**Hand-over after the customer visit**

The customer supplies limb parts to orthopaedic workshops. Each workshop builds a leg round one wearer and tunes it with ordinary hexagon keys. They want a complete left above-knee prosthesis, 400 a year, for active wearers of up to 125 kg. Many work outdoors, and none will accept a battery to charge.

What it must do:
- Resist bending as soon as weight comes on the heel, and swing freely once it is off.
- Carry 100 N m at the knee. Under that moment it should sink no faster than 100°/s as delivered, so that the wearer can ride it down stairs.
- Bend to at least 125°, and take half the wearer's weight on the front of the shin in kneeling.
- Work from -10 to 50 °C, in rain and sweat.
- Pass ISO 10328 at the level for a 125 kg user.

Limits: 4 kg without the shoe. It is worn under shorts or trousers, so 80 mm across the knee at most. Long stumps leave 50 mm from the knee's centre up to the seat of the socket connector.

It must fit what the workshops stock:
- four-screw pyramid connectors above the knee and at the ankle: 17 mm across the top, 14° flanks, 25 mm dome radius, at least 6° of tilt each way
- 30 mm tube
- socket plate with four M6 on a 36 mm square
- a 27 cm foot in a size 43 shoe, with the knee's centre 500 mm above the floor

The price aim is about €2,500 ex works, liner included. We are a small precision machine shop. We can pay for a few small single-cavity moulds and no large tools, and two fitters do all the assembly.

## Design

**What the knee has to hold**

A 125 kg wearer weighs 1,226 N. The load cases are:
- 100 N m bending the knee under load, and the same against the straight stop
- 613 N on the shin in kneeling
- full weight on the ball of the foot, about 120 mm ahead of the tube: 147 N m at the ankle

**Design decisions**

1. **Brake with oil, not friction.** The height limit leaves room for a friction drum of about 35 mm radius. It needs 100 / 0.035 = 2.9 kN of drag, or 9.5 kN of pressing force at a friction of 0.3. That is eight times the wearer's weight, and a gripped drum doesn't sink at a controlled speed. Throttled oil does.

2. **A vane, not a cylinder.** A crank that swings 125° keeps only cos 62.5° = 46% of its arm at each end. At the same knee speed, one needle setting would then give a fifth of the mid-range torque there, or less. A vane keeps the same arm at every angle, and its chamber has room for 140° of bend.

3. **Chamber size.** Radii of 23 and 12.5 mm and a width of 24 mm move 12 × (23² - 12.5²) = 4,470 mm³ a radian. So 100 N m makes 22.4 MPa. The drum is 30 mm in radius. A 14.5 mm connector stud, set 9 mm ahead of the axis, clears it by 0.9 mm with the connector's seat at 45 mm.
 - The housing is aluminium 7075. Where the cap seals, 6 mm of wall lies outside a 24 mm radius: 22.4 × 24 / 6 = 90 MPa.
 - At the worst angle the oil pushes the rotor sideways with 22.4 × 24 × 35.5 = 19 kN. Two 22 by 8 mm composite bushes share it at 54 MPa. They lie in the oil, inside the shaft seals.
 - The rotor is hardened stainless 420. A U of filled PTFE on a rubber cord seals the vane, so metal never rubs the chamber.

4. **Let the wearer's weight work the valve.** The whole damper hangs on an 8 mm pin, 14 mm ahead of the knee's axis and 40 mm below it. Heel load passes behind the pin and rocks the damper back by up to 2°. That pushes the stance valve onto a sprung tappet and shuts it. Toe load passes ahead of the pin and leaves the knee free. A 460 N spring, 19 mm behind the pin, sets the threshold at 8.7 N m. That is some 620 N on a line through the knee's axis. A knurled ring adjusts the spring from 260 to 690 N.

5. **Keep swing damping from tripping the valve.** The damping torque rocks the damper too. A 10 mm plunger, 27 mm behind the pin, pushes back on the frame with the same oil: 78.5 × 27 / 4,470 = 47%. The valve's 5 mm stem adds 7%. Swinging alone then trips the valve only above 8.7 / 0.46 = 19 N m, as in a stumble.

6. **Yield and overload.** With the stance valve shut, oil passes only a tapered slot in the yield needle. The valve's stem is wider than its seat, so at about 330 bar (148 N m) the oil opens the valve.

7. **Bring the shin forward.** Bending drives oil onto a 22 mm piston over a spring of 134 to 267 N. This returns 1.7 N m at straight and 3.3 N m fully bent, against an estimated 0.7 N m of seal drag. In the last 16° a finger on the vane covers the port and cushions the end of the swing. A polyurethane pad is the final stop.

8. **Carry stance load into the frame.** Two spurs on the damper land on phenolic pads 27 mm behind the pin: 100 N m / 27 mm = 3.7 kN, just under 50 MPa on two 7 mm pads. The frame is milled 7075. A die for a shape this size is beyond our tooling money at 400 a year.

9. **Join head and rotor without play.** The axle is two hardened halves, pressed in from the sides and drawn together by one M6 screw. Each has a 15 mm hexagon in the rotor and a 22 mm one in the aluminium cheek. The cheek is less than 5.5 mm deep there, and a 15 mm hexagon would at least double the pressure on it.

10. **Tube, connectors and foot.** The 30 by 2 mm tube in 7075 sees 147 N m / 1,155 mm³ = 127 MPa. The pyramids and the socket adapter are hardened stainless 420, because set screws bear on the one and thread into the other. The foot is a bought carbon keel and base blade with a polyurethane heel cushion.

11. **Spend moulds only where they pay.** The price aim and our tooling limit allow three small moulds: the front cover, the hub cap and the stop pad. The hub cap is symmetrical about its notch, so one mould serves both sides. The two swing needles are one part. Liner, lock, foot springs and foot shell are bought.

There are no cables or hoses. Drillings in the housing carry the oil, and five expander plugs and the fill screw close their outer ends.

**How each family is made**

- *Frame, head, housing:* milled 7075. The housing is also bored, hard anodised and lapped where seals slide.
- *Caps, cup, pistons, needles, valve, rings:* turned, so nearly every feature lies round one axis.
- *Rotor, axle halves, pivot pin, pyramids:* stainless 420, turned, milled where needed and hardened; running and press-fit faces are ground.
- *Cover and hub caps:* moulded PC-ABS. Tapered ribs in the cover rest on the damper, so kneeling load doesn't hang on a 2 mm shell.
- *Socket:* polypropylene, vacuum-formed over a model of each limb. An aluminium dish cups its end.
- *Bought:* composite bushes, shaft seals, O-rings, balls, plugs, screws.

**Order of assembly**

1. Plug the housing. Fit check valves, standpipe, piston, stance valve, plunger, swing needles and pivot bushes.
2. Load the cup with compensator and spring, and screw it in.
3. Lay in the dam seal, insert the rotor, and screw both side caps home.
4. Fill with oil under vacuum. Close with the yield needle, its keeper and the fill screw. Check that the needle meets the keeper 3.4 turns from shut, and face the keeper's foot if it turns further.
5. Slide the head on. Press in the axle halves, draw them up, and fit hub caps and cover.
6. Lower the unit into the frame, press in the pivot pin, and fit the two rings from the open back.
7. Join foot, tube adapter, tube and shin, then socket and liner. Align and lock.

For service, the rings and the pin come out and the oil unit lifts from the frame whole. A notch in the hub lets a 2.5 mm key reach the swing needles when the leg is straight.

**Check against the brief**

| Target | Verdict |
|---|---|
| No charging | met: oil and springs only, no battery |
| Brakes on heel load, swings free | to be tested on wearers |
| 100 N m at the knee | relief at about 148 N m; relief and strength to be tested |
| At most 100°/s under load | estimated 85°/s as delivered, 96°/s with the needle at its keeper; to be tested |
| Bend 125° | met, 140° with the socket square to the knee, about 135° with it tilted fully back |
| Kneeling, 613 N | to be tested |
| -10 to 50 °C | oil expansion is provided for from -25 to 65 °C; damping to be tested cold |
| Rain and sweat | to be tested |
| ISO 10328, 125 kg | to be tested |
| 4 kg | estimated 3.35 kg; to be weighed |
| 80 mm across the knee | met, 70 mm |
| 50 mm to the connector's seat | met, 45 mm |
| Tilt 6° | met, 7° each way |
| Stock connectors, tube, plate, foot | met: pyramids 17 mm across, 14° flanks, 25 mm dome radius; 30 mm tube; four M6 on 36 mm; 27 cm foot in a size 43 shoe |
| Tuned with hexagon keys | met: 2.5 mm for the needles, 5 mm for the threshold ring, 4 mm for the pyramids' set screws |
| Knee's centre at 500 mm | met: ankle seat 100 + tube seat 24 + free tube 202 + frame 174 = 500 mm |
| €2,500 | not costed; bought foot and liner, three small moulds and shared parts serve it |

**Trade-offs and open points**

- A workshop can open the yield needle until it meets its keeper, 0.1 mm beyond its setting. The slot's area grows with the square of the opening, so the knee then sinks at an estimated 85 × (1.7 / 1.6)² = 96°/s under 100 N m. A keeper 0.4 mm higher would allow 145°/s, which could throw a heavy wearer on stairs. Light wearers will sink more slowly than they might like. Another 0.1 mm would add some 12°/s, so the fitters check each keeper.
- At -10 °C swing damping trips the valve at about 16 N m instead of 19. This stays open until the cold damping torque is worked out; if it comes near 16 N m, the flexion needle must be set further open.
- The valve's port and the plunger's bore lie at the root of one spur. A gusset and a tie carry the load past them, with an estimated 140 MPa in the walls at 100 N m. This is the first place to watch in the fatigue test. Before that, the stress has to be compared with the fatigue strength of anodised 7075; if it is too high, the gusset and tie must grow.
- The drum has only 5 mm of wall outside the cap threads. Its stress under the caps' preload and the oil together is still to be calculated before release.
- Many small seals and a vacuum fill take fitters' time. It isn't shown that two fitters can build 400 a year: a trial assembly must be timed first.

design.py (build123d, millimetres) builds the pieces and their assembly, and ends with product, the parts list, where each made piece names the folder of its shop programs. Its other words: bodies: what moves as one, the first standing still; joins: how the copies of a body hold; joints: a tree, each at 0 in the pose drawn; after: joints that move first; holds_by: the pair that keeps a setting, or hand, or load; stops: copies that meet at the end of a range; followers: pushed along until they touch; springs: their two ends; order: each copy with the way it comes from, and how far; show: about six seconds of the product at work; stands: false if it is held, hung or bolted down; comes_out: pulls right out; flexes: a piece that bends as the hinge; slings: cloth or cord fast to two bodies; in_place: wound, tied or threaded where it sits; carries: the load of its use; yearly: how many are made in a year; spec: the ratings, loads, sizes and flows of such a product. Part 1 of 4:

FILE: design.py
"""Left above-knee prosthesis with a single-axis rotary hydraulic knee: x forward, y to the wearer's left, z up.

Pieces of the knee are drawn about the knee axis with the leg straight; round pieces lie along their own z.
"""

import functools
import math
from bisect import bisect
from itertools import accumulate

from build123d import *


# ---- Stance and ranges
KNEE_HEIGHT = 500
BEND = 15
FLEXION = 140
TOE_OUT = 6
ROCK = 2  # of the damper on its pivot
ALIGN = 7  # of each pyramid
WEARER_KG = 125
SIDES = (-1, 1)

# ---- Knee head
HUB_R, HUB_Y, HUB_EDGE, RIM = 31, 35, 1.5, 4
NOTCH_AT, NOTCH_R, NOTCH_BLEND = 36, 9, 8  # lets a key reach the swing needle when the leg is straight
HEAD_TOP = 45
HEAD_OUTLINE = [(20, -8), (33, 19), (35.5, 33), (35, 47), (-19.5, 47), (-19.5, 37.2), (5, 8)]
HEAD_BLEND = 4.2
CROWN_X, CROWN = 11, [(21, HEAD_TOP), (30, 41.5), (42, 31)]  # rounded shoulder about the pyramid
CHEEK_X, CHEEK_Z, CHEEK_Y, CHEEK_SWEEP, CHEEK_ARC = 14, 22, 28, 75, 40  # doubly curved sides
FLARE_AT, FLARE = (1, 1), [(29.5, 33), (38.5, 19)]  # blend from hub to side: radius, y
FORK_Y, FORK_R, FORK_FILLET = 26.55, 30.8, 7
BEAK = 9  # the face that ends flexion, from the axis
WINDOW_X, WINDOW_TOP, WINDOW_R = 14.5, 34, 3.2
WINDOW = [(26.8, -40), (26.8, 3), (23, 11), (18, 22), (16.7, 28), (16.7, WINDOW_TOP)]
PYRAMID_X = 9
LOCK_Z, LOCK_SWING, LOCK_OUT, LOCK_PORT = 36, 12, 26, [(9.5, 11.5), (6, 27)]  # M6 set screws that lock the pyramid's nut
CAP_T, CAP_GAP, RECESS = 1.6, 0.4, 1.7
PEG_D, PEG_CORE, PEG_L, PEG_CIRCLE, PEG_ANGLES = 4, 2, 3, 20, (60, 180, 300)
RELIEF_W, RELIEF_DEPTH, RELIEF_ARC, RELIEF_ANGLES = 8, 3.5, 60, (120, 240)  # pockets under the hub cap
AXLE_AF, AXLE_IN, CHEEK_AF, AXLE_TIGHT, CHEEK_TIGHT = 15, 14, 22, 0.015, 0.03  # each half of the axle is pressed into the rotor and into its cheek, hexagon in hexagon
HEXAGON_FILLET, AXLE_CORNER_R = 1.5, 8.2  # the rotor's hexagon has round corners, and the axle's are turned off clear of them
AXLE_HEAD_D, AXLE_HEAD_T, AXLE_SEAT_Y, AXLE_SCREW, AXLE_SCREW_L = 27, 1.2, 32, 6, 60  # one screw draws both halves against the rotor's ends
BUMPER_D, BUMPER_L, BUMPER_PROUD, BUMPER_GRIP = 8, 6, 1, 0.5
FLEX_BUMPER_Y, FLEX_BUMPER_AT = 10.5, 35.3

# ---- Modular pyramid and its receiver (the ISO 10328 class of four-screw adapter; z = 0 at the pyramid's seat)
DOME_R, DOME_Z, DOME_D, NECK_Z = 25, -16.5, 36, 6.4
PYRAMID_TOP, PYRAMID_AF, PYRAMID_D, FLANK = 18, 17, 20, 14
ROOT_RADIUS, ROOT_Z = 3, 8.4  # each flank runs out in a round groove
STUD_D, STUD_L, STUD_PLAIN, STUD_FILLET, NUT_AF, NUT_T, NUT_DEPTH, NUT_ROOM = 10, 14.5, 3.5, 0.8, 16, 8.4, 5.5, 23  # M10x1, tightened to 45 N m
CLOCK_CIRCLE, CLOCK_ANGLE, CLOCK_D, CLOCK_L, CLOCK_PROUD = 11, 45, 4, 6, 2.5  # a dowel sets the flanks square to the knee or the foot
GRIP_Z, GRIP_SCREW, ANKLE_SCREW = 13.5, 16, 18  # where the M8 set screws bear; their length in the hardened socket adapter, and in the aluminium tube adapter
CAVITY_R, THROAT_R, THROAT_Z, SEAT_R = 14.25, 13, 14, 15.5
SEAT_Z = DOME_Z + math.sqrt(DOME_R**2 - SEAT_R**2)
SEAT_TOP = DOME_Z + math.sqrt(DOME_R**2 - THROAT_R**2)
GRIP_R = PYRAMID_AF / 2 - (PYRAMID_TOP - GRIP_Z) * math.tan(math.radians(FLANK))
RECEIVER_AF, SCALLOP_R = 46, 7.2
PLATE_Z, PLATE_T, PLATE_W, PLATE_D, PLATE_HOLES = 17, 5, 52, 68, 36  # four-hole socket plate: M6 on a 36 mm square
PLATE_TOP = PLATE_Z + PLATE_T

# ---- Damper
DRUM_R, DRUM_Y, BLOCK_Y, LUG_Y, BLEND, HEEL_BLEND = 30, 21.5, 15.5, 12.5, 3.2, 5.8
FRONT, CHEST, BACK, HEEL, HEEL_TOP, FLOOR, SHOULDER = 32, 35, -8, -14, -46.5, -65, 0
BLOCK_OUTLINE = [(BACK, SHOULDER), (BACK, HEEL_TOP), (HEEL, HEEL_TOP), (HEEL, FLOOR), (41, FLOOR), (41, -61.5), (CHEST, -55.5), (CHEST, -5.5), (FRONT, -2.5), (FRONT, SHOULDER)]
SPUR_X, SPUR_Y, SPUR_TOP, SPUR_SOLE_X = (-17.5, -2), 24, -54.5, -9.5  # two spurs take the stance load to the frame's sides; their soles slope, to lie flat when the damper has rocked
GUSSET_X, TIE_H, SPUR_BLEND = 12, 4, 6.2  # a gusset ahead and a tie behind carry the inner spur's load past the valve's port and the plunger's bore
PAD_X, PAD_L, PAD_W, PAD_T, PAD_R, PAD_DRAFT = 24.75, 25, 12.5, 5, 1.5, 1  # extension bumper
PAD_PEG_D, PAD_PEG_L, PAD_PEG_Y, PAD_GRIP = 3, 3, 7, 0.2
LUG_TOP = WINDOW_TOP - PAD_T
LUG_OUTLINE = [(18, -10), (FRONT, -10), (FRONT, 20), (31, LUG_TOP), (18, WINDOW_TOP)]  # faced off at LUG_TOP
CHAMBER_R, ROOT_R, CHAMBER_Y, CHAMBER_BLEND = 23, 12.5, 12, 4.2
DAM_BACK, DAM_FRONT = -5, -62  # x of the dam's rear face, angle of its front face
SHELF, SHELF_Y = (18, -7.7), 4  # x and z of its corner: it stands in the front chamber, beside the finger, and walls the inflow check in
CAP_SEAL_D, CAP_SEAL_Y, CAP_THREAD, CAP_THREAD_Y, CAP_BOSS_D, CAP_Y = 48, 16, 50, 16.8, 48, 26.3  # M50x1
CAP_FLANGE_D, CAP_FLANGE_RIM = 54, 0.8  # it reaches over the swing needle's collar, and keeps the needle in and clear of the turning head
SPANNER_D, SPANNER_DEPTH, SPANNER_CIRCLE, SPANNER_HOLES = 5, 4, 18.5, 6  # 160 N m draws a cap on its shoulder with 30 kN: the oil's 19 kN doesn't lift it, and the thread's load hardly pulses
JOURNAL, JOURNAL_PLAY, BEARING_D, BEARING_L = 22, 0.04, 25, 8
SLIPPER_D, SLIPPER_W, SHAFT_GROOVE_D, SHAFT_GROOVE_W, LIP_D, LIP_T, RIB_D = 24, 2, 26.9, 2.2, 22.15, 1.8, 24.1  # shaft seal: a PTFE slipper ring under an O-ring, in its maker's groove
HUB_SEAL_D, HUB_SEAL_T, HUB_RING_ROOM, END_PLAY = 26, 1.1, 0.85, 0.08  # an O-ring on the bush's end, and the oil, press it on the hub; it shuts the way round the journal and takes the side thrust
VANE_T, VANE_GAP, TIP_GAP = 9, 0.15, 0.12  # the vane points ahead with the leg straight; only its seal touches caps and chamber
FINGER_ANGLE, FINGER_Y = -46, 5  # a finger on the vane slides over the extension port in the last 16 degrees, and cushions the end of the swing
FINGER_NOTCH = 0.7  # a tapering V notch in the finger meters the cushion, so that the knee comes straight in cold oil too
STRIP_W, STRIP_PLAY, STRIP_H, CORD_D, CORD_ROOM = 3, 0.04, 2.5, 2, 1.6  # each seal lies on a rubber cord
DAM_SLOT_R = ROOT_R - TIP_GAP + STRIP_H + CORD_ROOM
STRIP_L, CORD_L = 2 * CHAMBER_Y + 0.05, 2 * CHAMBER_Y + 0.4  # in the dam; the caps squeeze both endwise
VANE_SEAL_H, VANE_SEAL_BEND, VANE_SEAL_END, VANE_SLOT_END, VANE_SLOT_R, VANE_SLOT_RAMP = 1.6, 2, 11.55, 11.4, 1.25, 0.5  # one U seals the vane's tip and both sides, and ends under the hub seals
STILL, MOVING, STEM = 0.2, 0.12, 0.15  # squeeze of the O-rings
PIVOT, PIVOT_D, PIVOT_BOSS, PIVOT_Y = (14, -40), 8, 7.5, 19.9
PIN_HEAD_D, PIN_HEAD_T, PIN_SEAT_Y, PIN_KEY = 10, 1.3, 28.3, 3
PIN_HOLE = 7.96  # the pin is a light press fit in both ears, and turns only in the bushes
BUSH_D, BUSH_L, BUSH_FLANGE = 10, 9.5, 15
WING_X, WING_T, WING_H, COVER_SCREW_Y, COVER_SCREW_Z = 26, 4, 9, 18.8, -51
DOWEL_Z, DOWEL_D, DOWEL_L = 12, 4, 3  # the cover's locating peg
RIB_Y, RIB_T, RIB_DRAFT = 8, 1.05, 0.55  # a grid of ribs in the cover bears on the damper in kneeling
RIBS = [(FRONT, (-1, 7, 18)), (CHEST, (-47, -37, -27, -17)), (CHEST + 4, (-17, -9, -1))]  # x of the face under each field, and z of its cross ribs; the last bridges the fill screw

# Oil ways, for damper oil of 50 mm2/s with a viscosity index over 300, filled under vacuum. A port is a list of (diameter, depth) steps from its face.
# Bending: rear chamber, stance valve and flexion needle (or, under load, the yield needle alone), over the piston; from under it, past the inflow check, to the front chamber.
# Straightening: front chamber, extension needle, under the piston; from over it, past the return check, to the rear chamber.
# Overload: the stance valve's stem is wider than its seat, so that 330 bar (148 N m) lifts it against the tappet's spring.
# Swing: the pressure ahead of the flexion needle also pushes the balance plunger on the frame. That takes 54% of the damping torque off the threshold spring, so that
# swinging shuts the stance valve only above 19 N m (16 at -10 C), as in a stumble; once the valve is shut the plunger is cut off from the stance pressure.
WAY = 3.3
CHOKE, CHOKE_BOSS, GALLERY_Y, GALLERY_Z = (25, -20), 6, 9.3, -22
SEAT_DEPTH, LEAD_IN = 14, 30
NEEDLE_SEAT = [(6, 5.5), (5.5, 6.3), (5, SEAT_DEPTH)]  # M6x0.5; the O-ring's groove stays in the plain bore with the needle right out
NEEDLE_PORTS = [[*NEEDLE_SEAT, (3, depth)] for depth in (18, DRUM_Y, 22)]  # flexion, extension, yield
NEEDLE_CONE, NEEDLE_OPEN, NEEDLE_OUT = 10, (0.8, 0.8, 1.6), (1, 1, 0.1)  # half angle; off the seat as set; further out
NEEDLE_IN = 5  # how deep a shut needle's thread goes
SPOOL_D, SPOOL_L, SLOT_ANGLE, SLOT_SLOPE = 2.98, 4, 60, 10  # the yield needle meters by a tapered V slot: some 85 degrees a second under 100 N m as set, 96 at the keeper
KNOB_D, KNOB_T, KNOB_KEY, KEY_DEPTH = 12, 3, 2.5, 2.5
KNOB_GAP = 0.2  # under a shut needle's knob
SWING_KNOB_D, SWING_KNOB_T, SWING_COLLAR_T = 9, 2.6, 1  # a swing needle's knob is stepped
KEEPER_BESIDE, KEEPER_D, KEEPER_H, KEEPER_AF, KEEPER_T, KEEPER_L = (9.1, -4.2), 7, 4.9, 11, 2, 5.5  # keeps the yield needle in
KEEPER_PORT = [(5, 7.1), (4.2, 8.4)]  # M5
PLUG_D, PLUG_L, SPOT_FACE = 5, 5.5, 7
FLEXION_GALLERY = [(PLUG_D, PLUG_L), (WAY, 37)]
SLANTS = [((GALLERY_Y, -29), 45, WAY, 25), ((6.4, -40), 27, 4.2, 47.5)]  # front and rear gallery: (y, z) on the chest, rise, diameter, length
CROSS_Z, CROSS_WAY = -52, [(PLUG_D, PLUG_L), (WAY, 23)]
FILL_Z, FILL_WAY = -11.5, [(4, 7), (WAY, 18)]  # M4; it runs on through the inflow check into the front chamber
VALVE, VALVE_LIFT, VALVE_STEM = (-2, -9), 0.3, 5
VALVE_PORT = [(10, 6.3), (9.25, 7.5), (8.5, 17), (4.5, 27), (WAY, GALLERY_Z - FLOOR)]  # M10x0.75
GLAND_L, GLAND_HEAD_D, GLAND_HEAD_T, GLAND_AF, GLAND_PITCH = 11, 11.5, 1.5, 10, 0.75
BUTTON_Z = -67.5
BALANCE, BALANCE_D, BALANCE_DEPTH, BALANCE_LEAD, BALANCE_BOSS = (-13, -13), 10, 9, 0.7, 13
BALANCE_HEAD, BALANCE_NOSE, BALANCE_STROKE, BALANCE_RING_T, BALANCE_RING_SUNK = 4.2, 6, 1.2, 2.5, 0.5  # the ring keeps the plunger in while the damper is out of the frame
PILOT_WAY, PILOT_OFF, PILOT_LEAN = [(2, 20)], 0.9, 27  # drilled aslant from the plunger's bore to the stance valve's outlet
THRESHOLD, FEED_Y, FEED_WAY = (-5, 9), 7.5, [(PLUG_D, PLUG_L), (WAY, 44)]
CUP_X, PIPE_X, CEILING = 18, 22, -50  # the standpipe stands off the cup's middle, ahead of the pivot
CUP_PORT = [(27, 6), (26, 7.5), (25.5, 11), (24, CEILING - FLOOR)]  # M27x1
RETURN_WAY = [(6.5, 2.5), (6, 9), (5, 31.7)]  # the standpipe's pilot, and M6
RISER, RISER_WAY = (26, -4.8), [(WAY, 29.5)]
CHECK_D, CHECK_SEAT_D, CHECK_SEAT_L, CHECK_BORE, CHECK_BALL, CHECK_ROOM, CHECK_LIFT = 4.5, 4.8, 3, 2.5, 3.5, 5.9, 0.8
STOP_T, STOP_W, STOP_POST = 1.1, 2.2, 2
CHECK_PORT = [(CHECK_SEAT_D, CHECK_SEAT_L), (CHECK_D, CHECK_SEAT_L + CHECK_ROOM + STOP_T)]
RETURN_CHECK, OUTLET_D, OUTLET_L, INFLOW_OUTLET_L = (23, 6.6), 4, 16, 12  # each stop is pressed against the shoulder of its outlet
INFLOW_Z = CEILING + RETURN_WAY[-1][1]

# Extension assist and compensator, in the cup's own z (0 at its rim)
CUP_Z = FLOOR + CUP_PORT[2][1]
CUP_BORE, CUP_STEP, CUP_FOOT, CUP_FLOOR, CUP_L, CUP_THREAD_L = 22, 40, 21.6, 79, 80.5, 4
VENT_D, CUP_PIN_D, CUP_PIN_CIRCLE = 3.4, 3, 8.5  # holes in the cup's floor: for air and the charging screw, and for a pin spanner
PISTON_L, PISTON_HEAD, PISTON_FLOAT, PISTON_STROKE, MAKE_UP_X = 11, 4.8, 0.2, 32.3, 4.3  # only the standpipe guides it; its stroke serves the whole bend
PIPE_D, PIPE_BORE, PIPE_L, PIPE_AF, PIPE_HEX_T, PIPE_IN = 5, 3.5, 42, 10, 2.5, 7  # its hexagon backs the return check's seat
PIPE_SEAL_DOWN, PIPE_MOUTH = 2, 5.4  # an O-ring in the piston seals on the standpipe, so that the assist keeps through a long sit
DISPLACEMENT = CHAMBER_Y * (CHAMBER_R**2 - ROOT_R**2)  # mm3 a radian
PISTON_RATE = DISPLACEMENT * math.radians(1) / (math.pi / 4 * (CUP_BORE**2 - PIPE_D**2))  # mm a degree of flexion
PISTON_DOWN = round(BEND * PISTON_RATE, 2)
BYPASS_D, BYPASS_AT = 0.8, 33.3  # the O-ring passes its polished edges only beyond full flexion, should the piston have crept down
SLEEVE_D, SLEEVE_FLANGE, SLEEVE_LIP, SLEEVE_MOUTH = 15.6, 2.8, 0.8, 10  # the compensator's cylinder stands inside the extension spring
SLEEVE_L = CUP_FLOOR - PISTON_L - PISTON_STROKE
COMP_D, COMP_CROWN, COMP_STEM_D, COMP_STEM = 14, 5.4, 9, 11
COMP_OIL, COMP_PORT = 9, [(3, 6), (2.5, 8)]  # an M3 screw holds it so far down while the oil goes in at 20 C: that serves down to -25 C, and up to 65 C
COMP_AIR = SLEEVE_L - SLEEVE_LIP - COMP_OIL - COMP_CROWN - COMP_STEM

# ---- Shin. Rows: z, half width, rear x, front x, fullness (front, rear), x of the widest line
SHIN = [(-174, 21.5, -21, 30, (2.7, 3), 5), (-135, 23, -20.5, 36.5, (2.9, 3.8), 5), (-100, 25.5, -20, 42.5, (3.1, 5), 6), (-62, 28, -19.5, 47.5, (3.3, 6), 6),
        (-36, 29.5, -19.5, 50, (3.3, 7), 6), (-12, 28.5, -19.5, 48.5, (3.3, 7), 6), (3, 24.5, -19.5, 45, (3.8, 7), 6), (15, 19.5, -19.5, 41, (5, 7), 6), (36, 15, -19.5, 33.8, (7, 7), 6)]
SHIN_FOOT, SHIN_EDGE, SHIN_TOP, HUB_CLEAR = SHIN[0][0], 5.5, [(-30, -35.4), (-8, -35.4), (7, -32.3)], 32.8
SEAM, SEAM_GAP = [(15.5, -27), (22, -37), (31, -49), (40, -57.5), (52, -63)], 0.6  # between frame and cover
EAR_Y, EAR_FRONT, EAR_R = 24.5, 44, 17
EAR_RIB_Y, EAR_RIB_W, EAR_RIB_FOOT, EAR_FILLET = 21, 12, 21.5, 6.5  # a rib inside each ear carries the pivot pin
BULKHEAD, BULKHEAD_T, LEDGE_X, CUP_HOLE, CUP_HOLE_X = FLOOR - 2.5, 9.5, 36.5, 26.5, 18.65
STANCE_PAD, STANCE_PAD_D, STANCE_PAD_PEG, STANCE_PAD_GRIP = (-13, 20.7), 7, (4, 3), 0.05  # under the damper's spurs: 49 MPa at 100 N m
BAY_FLOOR, BAY_FILLET, SHIN_WALL = -137, 6.2, 2.8
PYLON_X, PYLON_D, PYLON_WALL, PYLON_IN, DRAIN_D, SLIT = 3, 30, 2, 35, 24, 2  # the 30 mm modular tube
CLAMP, CLAMP_Y, CLAMP_SEAT, CLAMP_EDGE = (-18.5, -161), 14.5, 7.5, 3
CLAMP_PORT = [(11, 25 - CLAMP_SEAT), (6.6, 25), (6, 45)]  # M6, from 25 beside the middle
CLAMP_LUG = [(-10, -173.5), (-28, -173.5), (-28, -152), (-10, -139)]
THRESHOLD_THREAD, THRESHOLD_D, THRESHOLD_L, THRESHOLD_KEY = 20, 21, 31, 5  # M20x1
THRESHOLD_TOP, THRESHOLD_IN = -69.3, 2.8  # 460 N as set, 260 N for a light wearer; its shoulder stops it at 690 N, with its rim still clear of the rocking damper
STANCE_THREAD, STANCE_D, STANCE_L, STANCE_TOP = 12, 13, 28.5, -68.3  # M12x1, screwed home
RING_T, RING_RELIEF, RING_LOCK_Z, RING_DRAIN = 10, 1.7, -73, 2
TAPPET_HEAD, TAPPET_GUIDE, TAPPET_STEM, TAPPET_L, TAPPET_GIVE, TAPPET_SLOT = 4, 5.4, 4, 36, 1.5, (0.8, 1.2)  # an M4 lock nut sets its height at the works
COVER_WALL, COVER_TOP, COVER_BACK, COVER_CLEAR, COVER_SLOT, COVER_BOSS, COVER_DRAFT = 2, 30.5, 27, 31.7, 7, 6, 3

# Coil springs: wire, outside diameter, active coils, free length, fitted length
BALL_RISE = math.sqrt(CHECK_BALL**2 - CHECK_BORE**2) / 2
SPRINGS = {"extension": (2.4, 21, 12, 102, CUP_FLOOR - SLEEVE_FLANGE - PISTON_HEAD - PISTON_DOWN),  # 134 N with the leg straight, which is 1.7 N m at the knee
           "threshold": (3.2, 16, 6, 38.4, 33), "valve": (0.55, 4, 9, 15.6, 9.95), "tappet": (1.6, 9, 10, 32, 23),
           "check": (0.25, 3.5, 6, 4.5, 3.8), "compensator": (1, 12.6, 6, 42, COMP_STEM + COMP_AIR)}

# ---- Ankle and foot (z from the floor, x from the pylon), all under sock and shoe
ANKLE_Z, ANKLE_BLOCK, ANKLE_R, ANKLE_BOLTS = 100, (48, 44, 20), 9, (30, 26)
TUBE_SEAT, ADAPTER_TOP, ADAPTER_R, COLLAR_R, COLLAR_H, COLLAR_LUG, COLLAR_Y, COLLAR_SCREW = 24, 74, 17.5, 19, 13, 26.5, 9, 20.5
ADAPTER_BOSS_R = 22.5  # at its lower rim
SAW_D, SAW_AT = 50, (-37, 54)  # where the slit runs out
PYLON_L = KNEE_HEIGHT + SHIN_FOOT + PYLON_IN - ANKLE_Z - TUBE_SEAT
FOOTBED, SHELL_WALL, BLADE_T, KEEL_T = 20, 4, 4.5, 7
BLADE_Z = FOOTBED + SHELL_WALL
KEEL_TOP = ANKLE_Z - ANKLE_BLOCK[2]
FLEX_AT, FLEX_RANGE = (110, 32), (-4, 8)  # centre of the keel's bending; heel and toe
TOE_BOLT_X, TOE_BOLT_Y = 135, 14
CUSHION_X, CUSHION, CUSHION_R = -36, (28, 44), 12  # 1.1 MPa under the wearer
SOCK_WALL, SHELL_TOP, CUFF_Z = 1.2, 94, 196
SOCK = [(FOOTBED - SOCK_WALL, 39, -59, 201, (2.4, 4), 115), (29, 44, -64, 208, (2.4, 4), 115), (38, 43, -64, 201, (2.4, 4), 105), (47, 41, -62, 165, (2.4, 4), 75), (57, 39, -61, 122, (2.4, 3.6), 40),
        (73, 36, -58, 85, (2.4, 3.2), 12), (SHELL_TOP, 33, -54, 54, (2.6, 3), -2), (112, 30, -48, 41, (3, 2.4), -4), (140, 30, -44, 31, (2.2, 2.2), -4), (166, 28, -39, 33, (2.2, 2.2), 0),
        (180, 25, -32, 31, (2.2, 2.2), 0), (191, 21.5, -22, 25, (2, 2), 1), (211, 21, -20, 25, (2, 2), 2)]  # over a foot of size 27
SOLE = [(0, 48, -72, 220, (2.5, 4.5), 120), (9, 51, -78, 227, (2.5, 4.5), 120), (18, 51, -78, 229, (2.5, 4.5), 120), (27, 50, -76, 228, (2.5, 4.5), 120)]
UPPER = [(12, 48.5, -73, 225, (2.5, 4.2), 118), (30, 48.5, -73, 224, (2.5, 4.2), 118), (43, 47, -72, 212, (2.5, 4.2), 105), (54, 45, -69, 168, (2.4, 4), 75), (64, 43.5, -66, 128, (2.3, 3.6), 40),
         (79, 41.5, -63, 94, (2.3, 3.4), 14), (101, 38, -60, 64, (2.3, 3), 0), (130, 30, -56, 42, (2.3, 3), -3)]
COLLAR_LINE = [(-70, 112), (-52, 108), (-36, 90), (-10, 80), (12, 87), (25, 103), (29, 120), (38, 126), (70, 124)]
TOE_SPRING, SHOE_WALL = [(140, 0), (195, 4), (235, 14)], 3.5
EYELETS, EYELET_Y, EYELET_D, LACE_D = (58, 72, 86, 100, 114, 128), 19, 7, 4.5
OVERLAY, TONGUE_T = 1.3, 4  # how far the sewn-on panels and the padded tongue stand out
STAY = [(36, 13), (134, 9), (141, 15), (139, 25), (100, 31), (60, 32), (22, 33), (20, 24)]  # carries the eyelets, seen from above
TOE_CAP = [(126, 22), (138, 39), (175, 39), (200, 50), (240, 50), (240, 22)]
HEEL_COUNTER = [(-90, 22), (-90, 84), (-58, 76), (-36, 56), (0, 40), (44, 22)]
TONGUE_W, TONGUE_Z, TONGUE_R = 46, (102, 127), 11
COLLAR_PAD = 9
PULL_LOOP = (-64, 99)

# ---- Socket (z from the upper pyramid's seat), all under the shorts
DISH_T, DISH_WALL, DISH_H, DISH_FLARE, DISH_BAND, DISH_PLAY, DISH_HOLE = 3, 2, 25, 13, 5, 0.1, 9  # a dish cups the socket's end, and takes the bending moment into its wall
SOCKET_Z, SOCKET_WALL, SOCKET_EDGE, LINER_WALL = PLATE_TOP + DISH_T, 6.4, 11, 3
# Its rows end with the y of their middle, and how much fuller the inner side is: a flat inner wall, with corners for the adductor tendon and the ischium.
SOCKET = [(SOCKET_Z, 40, -40, 40, (2, 2), 0, 0, 0), (51, 46, -46, 46, (2, 2), 0, 0, 0), (83, 55, -54, 56, (2, 2), 1, 0, 0), (130, 64, -62, 66, (2, 2.1), 2, 1, 0.2), (175, 69, -67, 73, (2.1, 2.3), 3, 3, 0.6),
          (210, 73, -73, 77, (2.1, 2.5), 3, 4, 0.9), (240, 80, -90, 81, (2.1, 2.5), 4, 0, 0.9), (268, 86, -101, 88, (2.1, 2.5), 4, -2, 0.9), (300, 93, -105, 100, (2.1, 2.5), 4, 2, 0.9)]  # it flares to the brim, most at the ischial seat behind
BRIM_Z, BRIM_TILT, LINER_OVER = 262, (12, -8), 10  # the brim is higher on the outer side and in front
SHUTTLE_D, SHUTTLE_H, SHUTTLE_PIN, SHUTTLE_TAP = 62, 20, 8, 18
TOOTH_PITCH, TOOTH_ROOT, TOOTH_TIP, PIN_L = 3, 3, 3.9, 19  # of the liner's pin
LATCH_W, LATCH_T, LATCH_ENDS, LATCH_EYE, LATCH_TRAVEL = 14, 2.5, (-12, 8), 9, 1.3
RELEASE_D, RELEASE_AT, RELEASE_L, RELEASE_STUD = 8, 30, 25, (4, 6)
SOCKET_HOLE, SPACER_D, RELEASE_HOLE = 6.6, 10, 12  # the four screws tighten on spacers, not on the plastic


# ---------------------------------------------------------------- helpers

STANDING = (Align.CENTER, Align.CENTER, Align.MIN)
HANGING = (Align.CENTER, Align.CENTER, Align.MAX)
NOTCH_ANGLE = math.degrees(math.atan2(CHOKE[1], CHOKE[0]))


def polar(r, angle):
    return r * math.cos(math.radians(angle)), r * math.sin(math.radians(angle))


def outline(points):
    """A flat face through the points."""
    return Face(Wire.make_polygon([Vector(*p) for p in points]))


def half_section(points):
    """The face (radius, z) that a round piece is revolved from; a point with a third number ends an arc of that radius."""
    corners = [Vector(p[0], 0, p[1]) for p in points]
    edges = []
    for a, b, p in zip(corners[-1:] + corners, corners, points):
        if len(p) == 2:
            edges.append(Edge.make_line(a, b))
        else:
            sag = p[2] - math.copysign(math.sqrt(p[2] ** 2 - (b - a).length ** 2 / 4), p[2])
            edges.append(Edge.make_three_point_arc(a, (a + b) / 2 + Vector((b - a).Z, 0, -(b - a).X).normalized() * sag, b))
    return Face(Wire(edges))


def groove(r, z, cord, bore, squeeze=STILL):
    """Corners of an O-ring groove centred on z, in rising z, on a land of radius r that seals in the bore."""
    half, root = {1: 0.7, 1.5: 1, 2: 1.35}[cord], bore / 2 - (1 - squeeze) * cord
    return [(r, z - half), (root, z - half), (root, z + half), (r, z + half)]


def port(steps, point=True, sealed=False):
    """The room of a stepped drilling, down -z from its face; it ends in the drill's 140 degree point. A sealed one has a lead-in to its third step, for the O-ring."""
    points, top = [(0, 0)], 0
    for k, (d, depth) in enumerate(steps):
        lead = (points[-1][0] - d / 2) / math.tan(math.radians(LEAD_IN)) if sealed and k == 2 else 0
        points += [(d / 2, -top - lead), (d / 2, -depth)]
        top = depth
    return Solid.revolve(half_section([*points, (0, -top - point * steps[-1][0] / 2 * math.tan(math.radians(20)))]), 360, Axis.Z)


def facing(origin, way):
    """The place on a face whose outward normal is way."""
    return Plane(origin=origin, z_dir=way).location


def section(z, half, rear, front, n, mid, y=0, skew=0, open_back=False):
    """A smooth outline at height z; n is 2 for an ellipse and more for a fuller one, and skew more on the side of -y."""
    edges = []
    for reach, full in zip((front - mid, rear - mid), n):
        turns = [(k * math.pi / 400, 2 / (full + skew * (k > 200))) for k in range(401)]
        fine = [Vector(mid + reach * (abs(math.sin(t)) ** power if 0 < k < 400 else 0), y + half * math.copysign(abs(math.cos(t)) ** power, math.cos(t)), z) for k, (t, power) in enumerate(turns)]
        run = [0, *accumulate((b - a).length for a, b in zip(fine, fine[1:]))]
        spots = [(bisect(run, s := run[-1] * k / 16) - 1, s) for k in range(1, 16)]
        points = [fine[0], *(fine[i] + (fine[i + 1] - fine[i]) * ((s - run[i]) / (run[i + 1] - run[i])) for i, s in spots), fine[-1]]
        ways = [Vector(way * math.copysign(run[-1] / 16, reach), 0, 0) for way in (1, -1)]
        edges.append(Edge.make_spline(points, ways, parameters=list(range(17)), scale=False))
    return Wire([edges[0], Edge.make_line((mid, -half, z), (mid, half, z))] if open_back else edges)


def even(rows, count):
    """Rows at even steps, on curves that pass through the given ones and never overshoot them."""
    flat = [(*r[:4], *r[4], *r[5:]) for r in rows]
    steps = [math.hypot(b[0] - a[0], max(abs(v - u) for u, v in zip(a[1:4], b[1:4]))) for a, b in zip(flat, flat[1:])]
    rates = [[(v - u) / h for u, v in zip(a, b)] for a, b, h in zip(flat, flat[1:], steps)]
    slopes = [rates[0], *([2 * p * q / (p + q) if p * q > 0 else 0 for p, q in zip(a, b)] for a, b in zip(rates, rates[1:])), rates[-1]]
    out = []
    for i in range(count):
        s, k = i * sum(steps) / (count - 1), 0
        while k < len(steps) - 1 and s > steps[k]:
            s, k = s - steps[k], k + 1
        t, h = s / steps[k], steps[k]
        r = [(1 + 2 * t) * (1 - t) ** 2 * a + t * (1 - t) ** 2 * h * p + t * t * (3 - 2 * t) * b + t * t * (t - 1) * h * q for a, b, p, q in zip(flat[k], flat[k + 1], slopes[k], slopes[k + 1])]
        out.append((*r[:4], (r[4], r[5]), *r[6:]))
    return out


def inset(rows, wall, corners=0):
    """The rows of the room inside a wall; corners makes them fuller, to keep a thick wall even."""
    out = []
    rows = [(*row, 0, 0)[:8] for row in rows]
    for k, (z, half, rear, front, n, mid, y, skew) in enumerate(rows):
        a, b = rows[max(k - 1, 0)], rows[min(k + 1, len(rows) - 1)]
        step = [v - u for u, v in zip((*a[1:4], a[6]), (*b[1:4], b[6]))]
        left, right, behind, ahead = (wall * math.hypot(1, d / (b[0] - a[0])) for d in (step[0] + step[3], step[0] - step[3], step[1], step[2]))
        more = corners * wall / half
        out.append((z, half - (left + right) / 2, rear + behind, front - ahead, [full + (full - 2) * more for full in n], mid, y - (left - right) / 2, skew * (1 + more)))
    return out


def body(rows, wall=0, count=20, corners=0):
    """A smooth solid along z through the rows; with wall, the room inside it."""
    rows = even(rows, count)
    return Solid.make_loft([section(*r) for r in (inset(rows, wall, corners) if wall else rows)])


def slab(z0, z1):
    return Solid.make_box(800, 800, z1 - z0, Plane((-400, -400, z0)))


def longer(rows, by):
    """The rows, run on past their top."""
    return [*rows, (rows[-1][0] + by, *rows[-1][1:])]


# ---------------------------------------------------------------- knee head

def hub_outline(less=0):
    """The notched disc, seen from the side."""
    with BuildSketch() as hub:
        Circle(HUB_R - less)
        with Locations(polar(NOTCH_AT, NOTCH_ANGLE)):
            Circle(NOTCH_R + less, mode=Mode.SUBTRACT)
        fillet([v for v in hub.vertices() if abs(math.dist((v.X, v.Y), polar(NOTCH_AT, NOTCH_ANGLE)) - NOTCH_R - less) < 0.01 and abs(math.hypot(v.X, v.Y) - HUB_R + less) < 0.01], NOTCH_BLEND - less)
    return hub.sketch


def nearest(vertices, *points):
    return [min(vertices, key=lambda v: math.dist((v.X, v.Y), p)) for p in points]


PEGS = [polar(PEG_CIRCLE, NOTCH_ANGLE + a) for a in PEG_ANGLES]
BEAK_FACE = Rot(0, FLEXION, 0) * Plane(origin=(-BEAK, 0, 0), x_dir=(0, 0, -1), z_dir=(1, 0, 0)).location  # lies on the damper's back at full flexion
FLEX_BUMPERS = [BEAK_FACE * Pos(FLEX_BUMPER_AT, side * FLEX_BUMPER_Y) for side in SIDES]
LOCK_TIP = NUT_AF / 2 / math.cos(math.radians(LOCK_SWING)) + 2.4 * math.tan(math.radians(LOCK_SWING))  # where a screw's point meets the nut
LOCK_SCREWS = [Pos(PYRAMID_X, 0, LOCK_Z) * Rot(0, 0, side * (90 + LOCK_SWING)) * facing((LOCK_TIP, 0, 0), (1, 0, 0)) for side in SIDES]
CLOCK = Pos(*polar(CLOCK_CIRCLE, CLOCK_ANGLE))
STUD_HOLE, CLOCK_DEPTH = STUD_D + 0.2, CLOCK_L - CLOCK_PROUD + 0.5


def pyramid_seat(below):
    """The rooms for a pyramid's stud, nut and dowel, down from the face that it stands on."""
    with BuildPart() as rooms:
        r = STUD_HOLE / 2
        revolve(half_section([(0, 0), (r + STUD_FILLET, 0), (r, -STUD_FILLET), (r, -NUT_DEPTH), (NUT_ROOM / 2, -NUT_DEPTH), (NUT_ROOM / 2, -below), (0, -below)]), Axis.Z)
        with Locations(CLOCK):
            Cylinder(CLOCK_D / 2, CLOCK_DEPTH, align=HANGING)
    return rooms.part


@functools.cache
def head_skin():
    """The outer shape of the head, as one solid."""
    with BuildPart() as side:
        with BuildSketch(Plane.YZ.offset(CHEEK_X)):
            with Locations((CHEEK_Y - CHEEK_ARC, CHEEK_Z)):
                Circle(CHEEK_ARC)
            with Locations((0, CHEEK_Z + 5)):
                Rectangle(2 * CHEEK_Y, 56, align=(Align.MIN, Align.CENTER), mode=Mode.INTERSECT)
            with Locations((CHEEK_Y - CHEEK_SWEEP, CHEEK_Z + 5)):
                Rectangle(CHEEK_SWEEP - CHEEK_Y, 56, align=(Align.MIN, Align.CENTER))
        revolve(axis=Axis((CHEEK_X, CHEEK_Y - CHEEK_SWEEP, 0), (0, 0, 1)))
    with BuildPart() as bridge:
        with BuildSketch(Plane.XZ):
            with BuildLine():
                crown = [(CROWN_X + r, z) for r, z in CROWN]
                ThreePointArc(*crown)
                Polyline(crown[-1], (crown[-1][0], 0), (CROWN_X, 0), (CROWN_X, HEAD_TOP), crown[0])
            make_face()
        revolve(axis=Axis((CROWN_X, 0, 0), (0, 0, 1)))
        add(side.part, mode=Mode.INTERSECT)
        add(side.part.mirror(Plane.XZ), mode=Mode.INTERSECT)
        (r0, y0), (r1, y1) = FLARE
        revolve(Plane.XZ.location * Pos(*FLARE_AT) * half_section([(0, -y0), (r0, -y0), (r1, -y1), (r1, y1), (r0, y0), (0, y0)]), Axis((FLARE_AT[0], 0, FLARE_AT[1]), (0, 1, 0)))
        with BuildSketch(Plane.XZ) as profile:
            add(hub_outline())
            Polygon(*HEAD_OUTLINE, align=None)
            fillet(nearest(profile.vertices(), (29, 11), (-12, 28.5)), HEAD_BLEND)
            fillet(nearest(profile.vertices(), *HEAD_OUTLINE[1:3]), 30)
        extrude(amount=HUB_Y, both=True, mode=Mode.INTERSECT)
    with BuildPart() as skin:
        extrude(Plane.XZ * hub_outline(), HUB_Y, both=True)
        fillet([e for e in skin.edges() if abs(abs(e.center().Y) - HUB_Y) < 0.01], HUB_EDGE)
        add(bridge.part)
    return skin.part


def relief_outlines():
    with BuildSketch() as reliefs:
        for angle in RELIEF_ANGLES:
            SlotArc(Edge.make_circle(PEG_CIRCLE, start_angle=NOTCH_ANGLE + angle - RELIEF_ARC / 2 + 5, end_angle=NOTCH_ANGLE + angle + RELIEF_ARC / 2 - 5), RELIEF_W)
    return reliefs.sketch


def fork_room():
    """The room for the damper's drum, open behind the beak."""
    with BuildPart() as room:
        with BuildSketch(Plane.XZ):
            Circle(FORK_R)
            with Locations(Rot(0, 0, -FLEXION) * Pos(-BEAK, 0)):
                Rectangle(70, 140, align=(Align.MIN, Align.CENTER))
        extrude(amount=FORK_Y, both=True)
        fillet([e for e in room.edges() if abs(abs(e.center().Y) - FORK_Y) < 0.01 and math.hypot(e.center().X, e.center().Z) < 55], FORK_FILLET)
    return room.part


def make_knee_head():
    with BuildPart() as head:
        add(head_skin())
        add(fork_room(), mode=Mode.SUBTRACT)
        with BuildSketch(Plane.YZ.offset(WINDOW_X)) as window:  # the cover's tongue enters here
            Polygon(*WINDOW, *[(-y, z) for y, z in WINDOW[::-1]], align=None)
            fillet(window.vertices().group_by(Axis.Y)[-1], WINDOW_R)
            fillet([v for v in window.vertices() if 0 < v.Y < WINDOW[-2][1] + 1], 10)
        extrude(amount=30, mode=Mode.SUBTRACT)
        with BuildSketch(Plane.XZ):
            RegularPolygon(CHEEK_AF / 2, 6, major_radius=False)
        extrude(amount=HUB_Y, both=True, mode=Mode.SUBTRACT)
        for side in SIDES:
            face, inward = Plane.XZ.offset(-side * HUB_Y), (0, -side, 0)
            extrude(face * hub_outline(RIM), RECESS, inward, mode=Mode.SUBTRACT)
            extrude(face * relief_outlines(), RECESS + RELIEF_DEPTH, inward, mode=Mode.SUBTRACT)
            with Locations(facing((0, side * HUB_Y, 0), (0, side, 0))):
                add(port([(AXLE_HEAD_D + 2, HUB_Y - AXLE_SEAT_Y)], False), mode=Mode.SUBTRACT)
            with Locations([facing((x, side * HUB_Y, z), (0, side, 0)) for x, z in PEGS]):
                add(port([(PEG_D, RECESS + PEG_L + 0.7)]), mode=Mode.SUBTRACT)
        add(Pos(PYRAMID_X, 0, HEAD_TOP) * pyramid_seat(HEAD_TOP), mode=Mode.SUBTRACT)
        with Locations([place * Pos(0, 0, LOCK_OUT) for place in LOCK_SCREWS]):
            add(port(LOCK_PORT, False), mode=Mode.SUBTRACT)
        with Locations(FLEX_BUMPERS):
            add(port([(BUMPER_D, BUMPER_L - BUMPER_PROUD)], False), mode=Mode.SUBTRACT)
    return head.part


def make_hub_cap():
    """Drawn with its notch along x, so that one piece fits both sides."""
    with BuildPart() as cap:
        extrude(Rot(0, 0, -NOTCH_ANGLE) * hub_outline(RIM + CAP_GAP), CAP_T)
        chamfer(cap.edges().group_by(Axis.Z)[-1], 0.4)
        with Locations([polar(PEG_CIRCLE, a) for a in PEG_ANGLES]):
            Cylinder(PEG_D / 2 - 0.1, PEG_L, align=HANGING)
            chamfer(cap.edges().group_by(Axis.Z)[0], 0.3)
            Cylinder(PEG_CORE / 2, PEG_L, align=HANGING, mode=Mode.SUBTRACT)
    return cap.part


ROTOR_Y = FORK_Y - 0.15
AXLE_END, AXLE_Y = ROTOR_Y - AXLE_IN, AXLE_SEAT_Y + AXLE_HEAD_T
AXLE_HEXAGONS = [(AXLE_AF + AXLE_TIGHT, AXLE_END, ROTOR_Y), (CHEEK_AF + CHEEK_TIGHT, ROTOR_Y, AXLE_SEAT_Y)]
AXLE_BLANK = [(0, AXLE_END), (7.2, AXLE_END), (AXLE_CORNER_R, AXLE_END + 1), (AXLE_CORNER_R, ROTOR_Y), (10.8, ROTOR_Y), (13, ROTOR_Y + 0.8), (13, AXLE_SEAT_Y), (AXLE_HEAD_D / 2, AXLE_SEAT_Y), (AXLE_HEAD_D / 2, AXLE_Y), (0, AXLE_Y)]
AXLE_HOLE, SINK_D = 6.6, 13.44  # for an M6 screw to ISO 10642


@functools.cache
def half_axle():
    with BuildPart() as axle:
        for across, low, high in AXLE_HEXAGONS:
            with BuildSketch(Plane.XY.offset(low)):
                RegularPolygon(across / 2, 6, major_radius=False)
            extrude(amount=high - low)
        with Locations((0, 0, AXLE_SEAT_Y)):
            Cylinder(AXLE_HEAD_D, AXLE_HEAD_T, align=STANDING)
        revolve(half_section(AXLE_BLANK), Axis.Z, mode=Mode.INTERSECT)
    return axle.part


def make_knee_axle():
    with BuildPart() as axle:
        add(half_axle())
        with Locations((0, 0, AXLE_Y)):
            CounterSinkHole(AXLE_HOLE / 2, SINK_D / 2, AXLE_Y, 90)
    return axle.part


def make_axle_nut():
    with BuildPart() as nut:
        add(half_axle())
        with Locations((0, 0, AXLE_Y)):
            Hole(AXLE_SCREW / 2)  # M6
    return nut.part


def make_bumper():
    with BuildPart() as bumper:
        Cylinder((BUMPER_D + BUMPER_GRIP) / 2, BUMPER_L, align=HANGING)
    return bumper.part


# ---------------------------------------------------------------- pyramids and receivers

DOME_EDGE = DOME_Z + math.sqrt(DOME_R**2 - (DOME_D / 2) ** 2)
PYRAMID_BLANK = [(0, -STUD_L), (STUD_D / 2 - 0.7, -STUD_L), (STUD_D / 2, -STUD_L + 0.7), (STUD_D / 2, -STUD_FILLET), (STUD_D / 2 + STUD_FILLET, 0, -STUD_FILLET), (DOME_D / 2, 0), (DOME_D / 2, DOME_EDGE),
                 (PYRAMID_D / 2, NECK_Z, DOME_R), (PYRAMID_D / 2, PYRAMID_TOP - 1.5), (PYRAMID_D / 2 - 1.5, PYRAMID_TOP), (0, PYRAMID_TOP)]
ROOT_X = PYRAMID_AF / 2 - (PYRAMID_TOP - ROOT_Z) * math.tan(math.radians(FLANK)) + ROOT_RADIUS / math.cos(math.radians(FLANK))
CLOCK_HOLE = [(CLOCK_D + 0.05, CLOCK_PROUD + 0.3)]
GRIPS = [Rot(0, 0, turn) * Pos(GRIP_R, 0, GRIP_Z) * Rot(0, 90 + FLANK, 0) for turn in (0, 90, 180, 270)]  # z points out along each set screw


def make_pyramid():
    with BuildPart() as pyramid:
        revolve(half_section(PYRAMID_BLANK), Axis.Z)
        for turn in (0, 90, 180, 270):
            with BuildSketch(Plane(Rot(0, 0, turn) * Plane.XZ.location)):
                with Locations(Pos(ROOT_X, ROOT_Z) * Rot(0, 0, 90 - FLANK) * Pos(PYRAMID_TOP / 2, 0)):
                    SlotCenterToCenter(PYRAMID_TOP, 2 * ROOT_RADIUS)
            extrude(amount=DOME_D, both=True, mode=Mode.SUBTRACT)
        add(CLOCK * facing((0, 0, 0), (0, 0, -1)) * port(CLOCK_HOLE, False), mode=Mode.SUBTRACT)
    return pyramid.part


SOCKET_SCREWS = [(i * PLATE_HOLES / 2, j * PLATE_HOLES / 2) for i in SIDES for j in SIDES]
RECEIVER_FACE = (RECEIVER_AF / 2 - GRIP_R) * math.cos(math.radians(FLANK)) - (PLATE_Z - GRIP_Z) * math.sin(math.radians(FLANK))  # from the pyramid's flank
RECEIVER_BORE = [(SEAT_R, SEAT_Z), (THROAT_R, SEAT_TOP, DOME_R), (CAVITY_R, THROAT_Z), (CAVITY_R, PLATE_TOP)]


def receiver_outline():
    with BuildSketch() as cross:
        Rectangle(RECEIVER_AF, RECEIVER_AF)
        with Locations(SOCKET_SCREWS):
            Circle(SCALLOP_R, mode=Mode.SUBTRACT)
    return cross.sketch


def make_socket_adapter():
    with BuildPart() as adapter:
        extrude(Plane.XY.offset(SEAT_Z) * receiver_outline(), PLATE_Z - SEAT_Z)
        with Locations([grip * Pos(0, 0, RECEIVER_FACE) for grip in GRIPS]):
            Box(40, 40, 10, align=STANDING, mode=Mode.SUBTRACT)
        with BuildSketch(Plane.XY.offset(PLATE_Z)):
            Rectangle(PLATE_W, PLATE_W)
            Circle(PLATE_D / 2, mode=Mode.INTERSECT)
        extrude(amount=PLATE_T)
        revolve(half_section([(0, SEAT_Z), *RECEIVER_BORE, (0, PLATE_TOP)]), Axis.Z, mode=Mode.SUBTRACT)
        with Locations([facing((x, y, PLATE_Z), (0, 0, -1)) for x, y in SOCKET_SCREWS]):
            CounterSinkHole(3.3, 6.72, PLATE_T, 90)
        with Locations(GRIPS):
            Cylinder(4, RECEIVER_FACE + 1, align=STANDING, mode=Mode.SUBTRACT)  # M8
    return adapter.part


ADAPTER_BLANK = [(SEAT_R, SEAT_Z), (ADAPTER_BOSS_R, SEAT_Z), (ADAPTER_BOSS_R + (PLATE_Z - SEAT_Z) * math.tan(math.radians(FLANK)), PLATE_Z), (24, 20), (ADAPTER_R, 27), (ADAPTER_R, ADAPTER_TOP), (PYLON_D / 2 + 0.5, ADAPTER_TOP),
                 (PYLON_D / 2, ADAPTER_TOP - 0.5), (PYLON_D / 2, TUBE_SEAT), (DRAIN_D / 2, TUBE_SEAT), (DRAIN_D / 2, 21), (CAVITY_R, 21), (CAVITY_R, THROAT_Z), (THROAT_R, SEAT_TOP)]
COLLAR_AT = (-COLLAR_SCREW, ADAPTER_TOP - COLLAR_H / 2)
COLLAR_HOLE, COLLAR_PORT = facing((COLLAR_AT[0], 20, COLLAR_AT[1]), (0, 1, 0)), [(9, 22 - COLLAR_Y), (5.5, 20), (5, 31)]  # M5


def collar_outline():
    with BuildSketch() as collar:
        Circle(COLLAR_R)
        Rectangle(COLLAR_LUG, 2 * COLLAR_Y, align=(Align.MAX, Align.CENTER))
        fillet(nearest(collar.vertices(), *[(-COLLAR_R + 2, side * COLLAR_Y) for side in SIDES]), 3.2)
        fillet(collar.vertices().group_by(Axis.X)[0], 1)
    return collar.sketch

def make_tube_adapter():
    with BuildPart() as adapter:
        extrude(Plane.XY.offset(ADAPTER_TOP) * collar_outline(), -COLLAR_H)
        Cylinder(ADAPTER_R, ADAPTER_TOP, align=STANDING, mode=Mode.SUBTRACT)
        revolve(half_section([(*ADAPTER_BLANK[0], -DOME_R), *ADAPTER_BLANK[1:]]), Axis.Z)
        with Locations([grip * Pos(0, 0, 2) for grip in GRIPS]):
            Cylinder(4, ANKLE_SCREW, align=STANDING, mode=Mode.SUBTRACT)  # M8
        with BuildSketch(Plane.XZ):  # the path of the slitting saw
            SlotCenterPoint((SAW_AT[0], ADAPTER_TOP), SAW_AT, SAW_D)
        extrude(amount=SLIT / 2, both=True, mode=Mode.SUBTRACT)
        add(COLLAR_HOLE * port(COLLAR_PORT, False), mode=Mode.SUBTRACT)
    return adapter.part


def make_pylon():
    with BuildPart() as pylon:
        Cylinder(PYLON_D / 2, PYLON_L, align=STANDING)
        Cylinder(PYLON_D / 2 - PYLON_WALL, PYLON_L, align=STANDING, mode=Mode.SUBTRACT)
    return pylon.part


# ---------------------------------------------------------------- damper

DOWN, AHEAD, BEHIND = (0, 0, -1), (1, 0, 0), (-1, 0, 0)
CHOKES = [facing((CHOKE[0], side * DRUM_Y, CHOKE[1]), (0, side, 0)) for side in SIDES]  # flexion on the inner side, extension on the outer
YIELD = facing((HEEL, 0, CROSS_Z), BEHIND)
KEEPER_AT = Pos(0, *KEEPER_BESIDE) * YIELD
GALLERY = facing((CHEST, -GALLERY_Y, GALLERY_Z), AHEAD)
SPOT_DEPTHS = [round(SPOT_FACE / 2 * math.tan(math.radians(rise)) + 0.2, 1) for _, rise, _, _ in SLANTS]
SLANT_FACES = [Pos(CHEST, *at) * Rot(0, 90 + rise, 0) * Pos(0, 0, -depth) for (at, rise, _, _), depth in zip(SLANTS, SPOT_DEPTHS)]
SLANT_WAYS = [[(PLUG_D, PLUG_L), (d, length - depth)] for (_, _, d, length), depth in zip(SLANTS, SPOT_DEPTHS)]
CROSS = facing((VALVE[0], BLOCK_Y, CROSS_Z), (0, 1, 0))
FILL = facing((CHEST, 0, FILL_Z), AHEAD)
FEED = facing((VALVE[0], FEED_Y, FLOOR), DOWN)
BALANCE_BORE = facing((*BALANCE, FLOOR), DOWN)
PILOT = Pos(*BALANCE, FLOOR + BALANCE_DEPTH) * Rot(0, 0, math.degrees(math.atan2(VALVE[1] - BALANCE[1], VALVE[0] - BALANCE[0]))) * Pos(PILOT_OFF, 0) * Rot(0, 180 + PILOT_LEAN, 0) * Pos(0, 0, 1)
CAP_PORT = [(CAP_THREAD, DRUM_Y - CAP_THREAD_Y), (CAP_THREAD - 1.1, DRUM_Y - CAP_SEAL_Y), (CAP_SEAL_D, DRUM_Y - CHAMBER_Y)]
OIL_WAYS = [
    *[(place, port(steps, sealed=True)) for place, steps in zip((*CHOKES, YIELD), NEEDLE_PORTS)],
    (FEED, port(FEED_WAY)), (CROSS, port(CROSS_WAY)),  # rear gallery to yield needle and stance valve
    (facing((*VALVE, FLOOR), DOWN), port(VALVE_PORT, sealed=True)), (GALLERY, port(FLEXION_GALLERY)),  # stance valve to flexion needle
    (facing((*RISER, CEILING), DOWN), port(RISER_WAY)), (facing((CUP_X, 0, FLOOR), DOWN), port(CUP_PORT, False, True)),  # flexion needle to the piston
    (facing((PIPE_X, 0, CEILING), DOWN), port(RETURN_WAY, False)), (facing((PIPE_X, 0, INFLOW_Z), DOWN), port([*CHECK_PORT, (OUTLET_D, INFLOW_OUTLET_L)])), (FILL, port(FILL_WAY)),  # under the piston to the front chamber
    (SLANT_FACES[0], port(SLANT_WAYS[0])),  # front chamber to extension needle
    (facing((*RETURN_CHECK, CEILING), DOWN), port([*CHECK_PORT, (OUTLET_D, OUTLET_L)])), (SLANT_FACES[1], port(SLANT_WAYS[1])),  # over the piston to the rear chamber
    (BALANCE_BORE, port([(BALANCE_D, BALANCE_DEPTH)], False)), (PILOT, port(PILOT_WAY)),  # stance valve's outlet to the balance plunger
]


def chamber_outline(shelf=False):
    with BuildSketch() as chamber:
        Circle(CHAMBER_R)
        Polygon((DAM_BACK, 0), (DAM_BACK, -40), polar(56, DAM_FRONT), (0, 0), align=None, mode=Mode.SUBTRACT)
        fillet(nearest(chamber.vertices(), (DAM_BACK, -CHAMBER_R), polar(CHAMBER_R, DAM_FRONT)), CHAMBER_BLEND)
        if shelf:
            with Locations(SHELF):
                Rectangle(CHAMBER_R, CHAMBER_R, align=(Align.MIN, Align.MAX), mode=Mode.SUBTRACT)
            fillet(nearest(chamber.vertices(), (CHAMBER_R, SHELF[1]), (SHELF[0], -math.sqrt(CHAMBER_R**2 - SHELF[0] ** 2))), BLEND)
        Circle(ROOT_R)
    return chamber.sketch


def drum_outline():
    with BuildSketch() as drum:
        Circle(DRUM_R)
        with Locations(CHOKE):
            Circle(CHOKE_BOSS)
        fillet(nearest(drum.vertices(), polar(DRUM_R, NOTCH_ANGLE - 9), polar(DRUM_R, NOTCH_ANGLE + 9)), BLEND)
    return drum.sketch


def shoulder_outline():
    """Where the lug is slimmer, to pass into the cover's tongue."""
    with BuildSketch() as shoulder:
        with Locations((0, SHOULDER)):
            Rectangle(40, 40, align=(Align.MIN, Align.MIN))
        Circle(DRUM_R, mode=Mode.SUBTRACT)
        fillet(nearest(shoulder.vertices(), (DRUM_R, SHOULDER)), BLEND)
    return shoulder.sketch


TIE_END = (BALANCE[0] - BALANCE_BOSS / 2, BALANCE[1] + BALANCE_BOSS / 2)
TIE_BACK = [(SPUR_X[0], SPUR_Y), TIE_END]
GUSSET = [(SPUR_X[1], -SPUR_Y), (GUSSET_X, -BLOCK_Y), (CUP_X, -BLOCK_Y)]
SPUR_OUTLINE = [*TIE_BACK, (SPUR_X[0], TIE_END[1]), (SPUR_X[0], -SPUR_Y), *GUSSET, (SPUR_X[1], 0), (SPUR_X[1], SPUR_Y)]


def make_damper_housing():
    with BuildPart() as housing:
        with BuildSketch(Plane.XZ) as core:
            Circle(DRUM_R)
            Polygon(*BLOCK_OUTLINE, align=None)
            Polygon(*LUG_OUTLINE, align=None)
            fillet(nearest(core.vertices(), (BACK, -DRUM_R), BLOCK_OUTLINE[-4], BLOCK_OUTLINE[-2], (LUG_OUTLINE[0][0], 24)), BLEND)
            fillet(nearest(core.vertices(), (BACK, HEEL_TOP)), HEEL_BLEND)
            with Locations((PAD_X, LUG_TOP)):
                Rectangle(2 * PAD_W, 2 * PAD_T, align=(Align.CENTER, Align.MIN), mode=Mode.SUBTRACT)
        extrude(amount=BLOCK_Y, both=True)
        for side in SIDES:
            extrude(Plane.XZ.offset(-side * LUG_Y) * shoulder_outline(), 10, (0, side, 0), mode=Mode.SUBTRACT)
        extrude(Plane.XZ * drum_outline(), DRUM_Y, both=True)
        with Locations((PIVOT[0], 0, PIVOT[1])):
            Cylinder(PIVOT_BOSS, 2 * PIVOT_Y, rotation=(90, 0, 0))
        with Locations((WING_X + WING_T / 2, 0, COVER_SCREW_Z)):
            Box(WING_T, 2 * DRUM_Y, WING_H)  # takes the cover's screws
        with BuildSketch(Plane.XY.offset(FLOOR)) as spurs:
            Polygon(*SPUR_OUTLINE, align=None)
            fillet(nearest(spurs.vertices(), GUSSET[1]), SPUR_BLEND)
        extrude(amount=SPUR_TOP - FLOOR)
        with BuildSketch(Plane.YZ.offset(HEEL)):  # room for the yield needle and its keeper
            with Locations((BLOCK_Y, FLOOR + TIE_H)):
                RectangleRounded(BLOCK_Y - TIE_END[1], HEEL_TOP - FLOOR - TIE_H, SPUR_BLEND, align=(Align.MAX, Align.MIN))
        extrude(amount=TIE_END[0] - HEEL, mode=Mode.SUBTRACT)
        with Locations((*BALANCE, FLOOR)):
            Box(BALANCE_BOSS, BALANCE_BOSS, SPUR_TOP - FLOOR, align=STANDING)
        with Locations(Pos(SPUR_SOLE_X, 0, FLOOR) * Rot(0, ROCK, 0)):
            Box(20, 3 * SPUR_Y, 5, align=(Align.MAX, Align.CENTER, Align.MAX), mode=Mode.SUBTRACT)
        extrude(Plane.XZ * chamber_outline(shelf=True), SHELF_Y, both=True, mode=Mode.SUBTRACT)
        Box(STRIP_W + STRIP_PLAY, 2 * DRUM_Y, DAM_SLOT_R, align=HANGING, mode=Mode.SUBTRACT)  # the dam's seal
        for side in SIDES:
            extrude(Plane.XZ.offset(-side * SHELF_Y) * chamber_outline(), DRUM_Y, (0, side, 0), mode=Mode.SUBTRACT)
            with Locations(facing((0, side * DRUM_Y, 0), (0, side, 0))):
                add(port(CAP_PORT, False, True), mode=Mode.SUBTRACT)
            with Locations(facing((PIVOT[0], side * PIVOT_Y, PIVOT[1]), (0, side, 0))):
                add(port([(BUSH_D, BUSH_L + 0.5), (PIVOT_D + 0.5, PIVOT_Y)], False), mode=Mode.SUBTRACT)
            with Locations(facing((WING_X + WING_T, side * COVER_SCREW_Y, COVER_SCREW_Z), AHEAD)):
                add(port([(WAY, WING_T)], False), mode=Mode.SUBTRACT)
        with Locations(SLANT_FACES):
            Cylinder(SPOT_FACE / 2, 10, align=STANDING, mode=Mode.SUBTRACT)
        for place, room in OIL_WAYS:
            add(place * room, mode=Mode.SUBTRACT)
        with Locations((*BALANCE, FLOOR)):  # lead-in for the plunger's O-ring
            Cone(BALANCE_D / 2 + BALANCE_LEAD * math.tan(math.radians(LEAD_IN)), BALANCE_D / 2, BALANCE_LEAD, align=STANDING, mode=Mode.SUBTRACT)
        with Locations(KEEPER_AT):
            add(port(KEEPER_PORT, False), mode=Mode.SUBTRACT)
        with Locations(facing((FRONT, 0, DOWEL_Z), AHEAD)):
            add(port([(DOWEL_D + 0.3, DOWEL_L + 0.5)]), mode=Mode.SUBTRACT)
        with Locations([(PAD_X, side * PAD_PEG_Y, LUG_TOP) for side in SIDES]):
            add(port([(PAD_PEG_D, PAD_PEG_L + 0.5)]), mode=Mode.SUBTRACT)
    return housing.part


def make_extension_bumper():
    with BuildPart() as pad:
        with BuildSketch():
            RectangleRounded(PAD_W, PAD_L, PAD_R)
        extrude(amount=PAD_T, taper=PAD_DRAFT)
        with Locations([(0, side * PAD_PEG_Y) for side in SIDES]):
            Cylinder((PAD_PEG_D + PAD_GRIP) / 2, PAD_PEG_L, align=HANGING)
        chamfer(pad.edges().group_by(Axis.Z)[0], 0.4)
    return pad.part


JOURNAL_R, HUB_SIDE, VANE_SIDE = (JOURNAL - JOURNAL_PLAY) / 2, CHAMBER_Y - 0.02, CHAMBER_Y - VANE_GAP
RECESS_Y = HUB_SIDE + HUB_SEAL_T + END_PLAY / 2
BEARING_Y, CAP_SEAL_AT, LIP_Y = HUB_SIDE + HUB_SEAL_T + HUB_RING_ROOM, CHAMBER_Y + 1.9, CAP_Y - LIP_T
SHAFT_SEAL_AT = LIP_Y - SHAFT_GROOVE_W / 2
CAP_FLANGE_Y = DRUM_Y + KNOB_GAP + NEEDLE_OPEN[0] + NEEDLE_OUT[0] + SWING_COLLAR_T
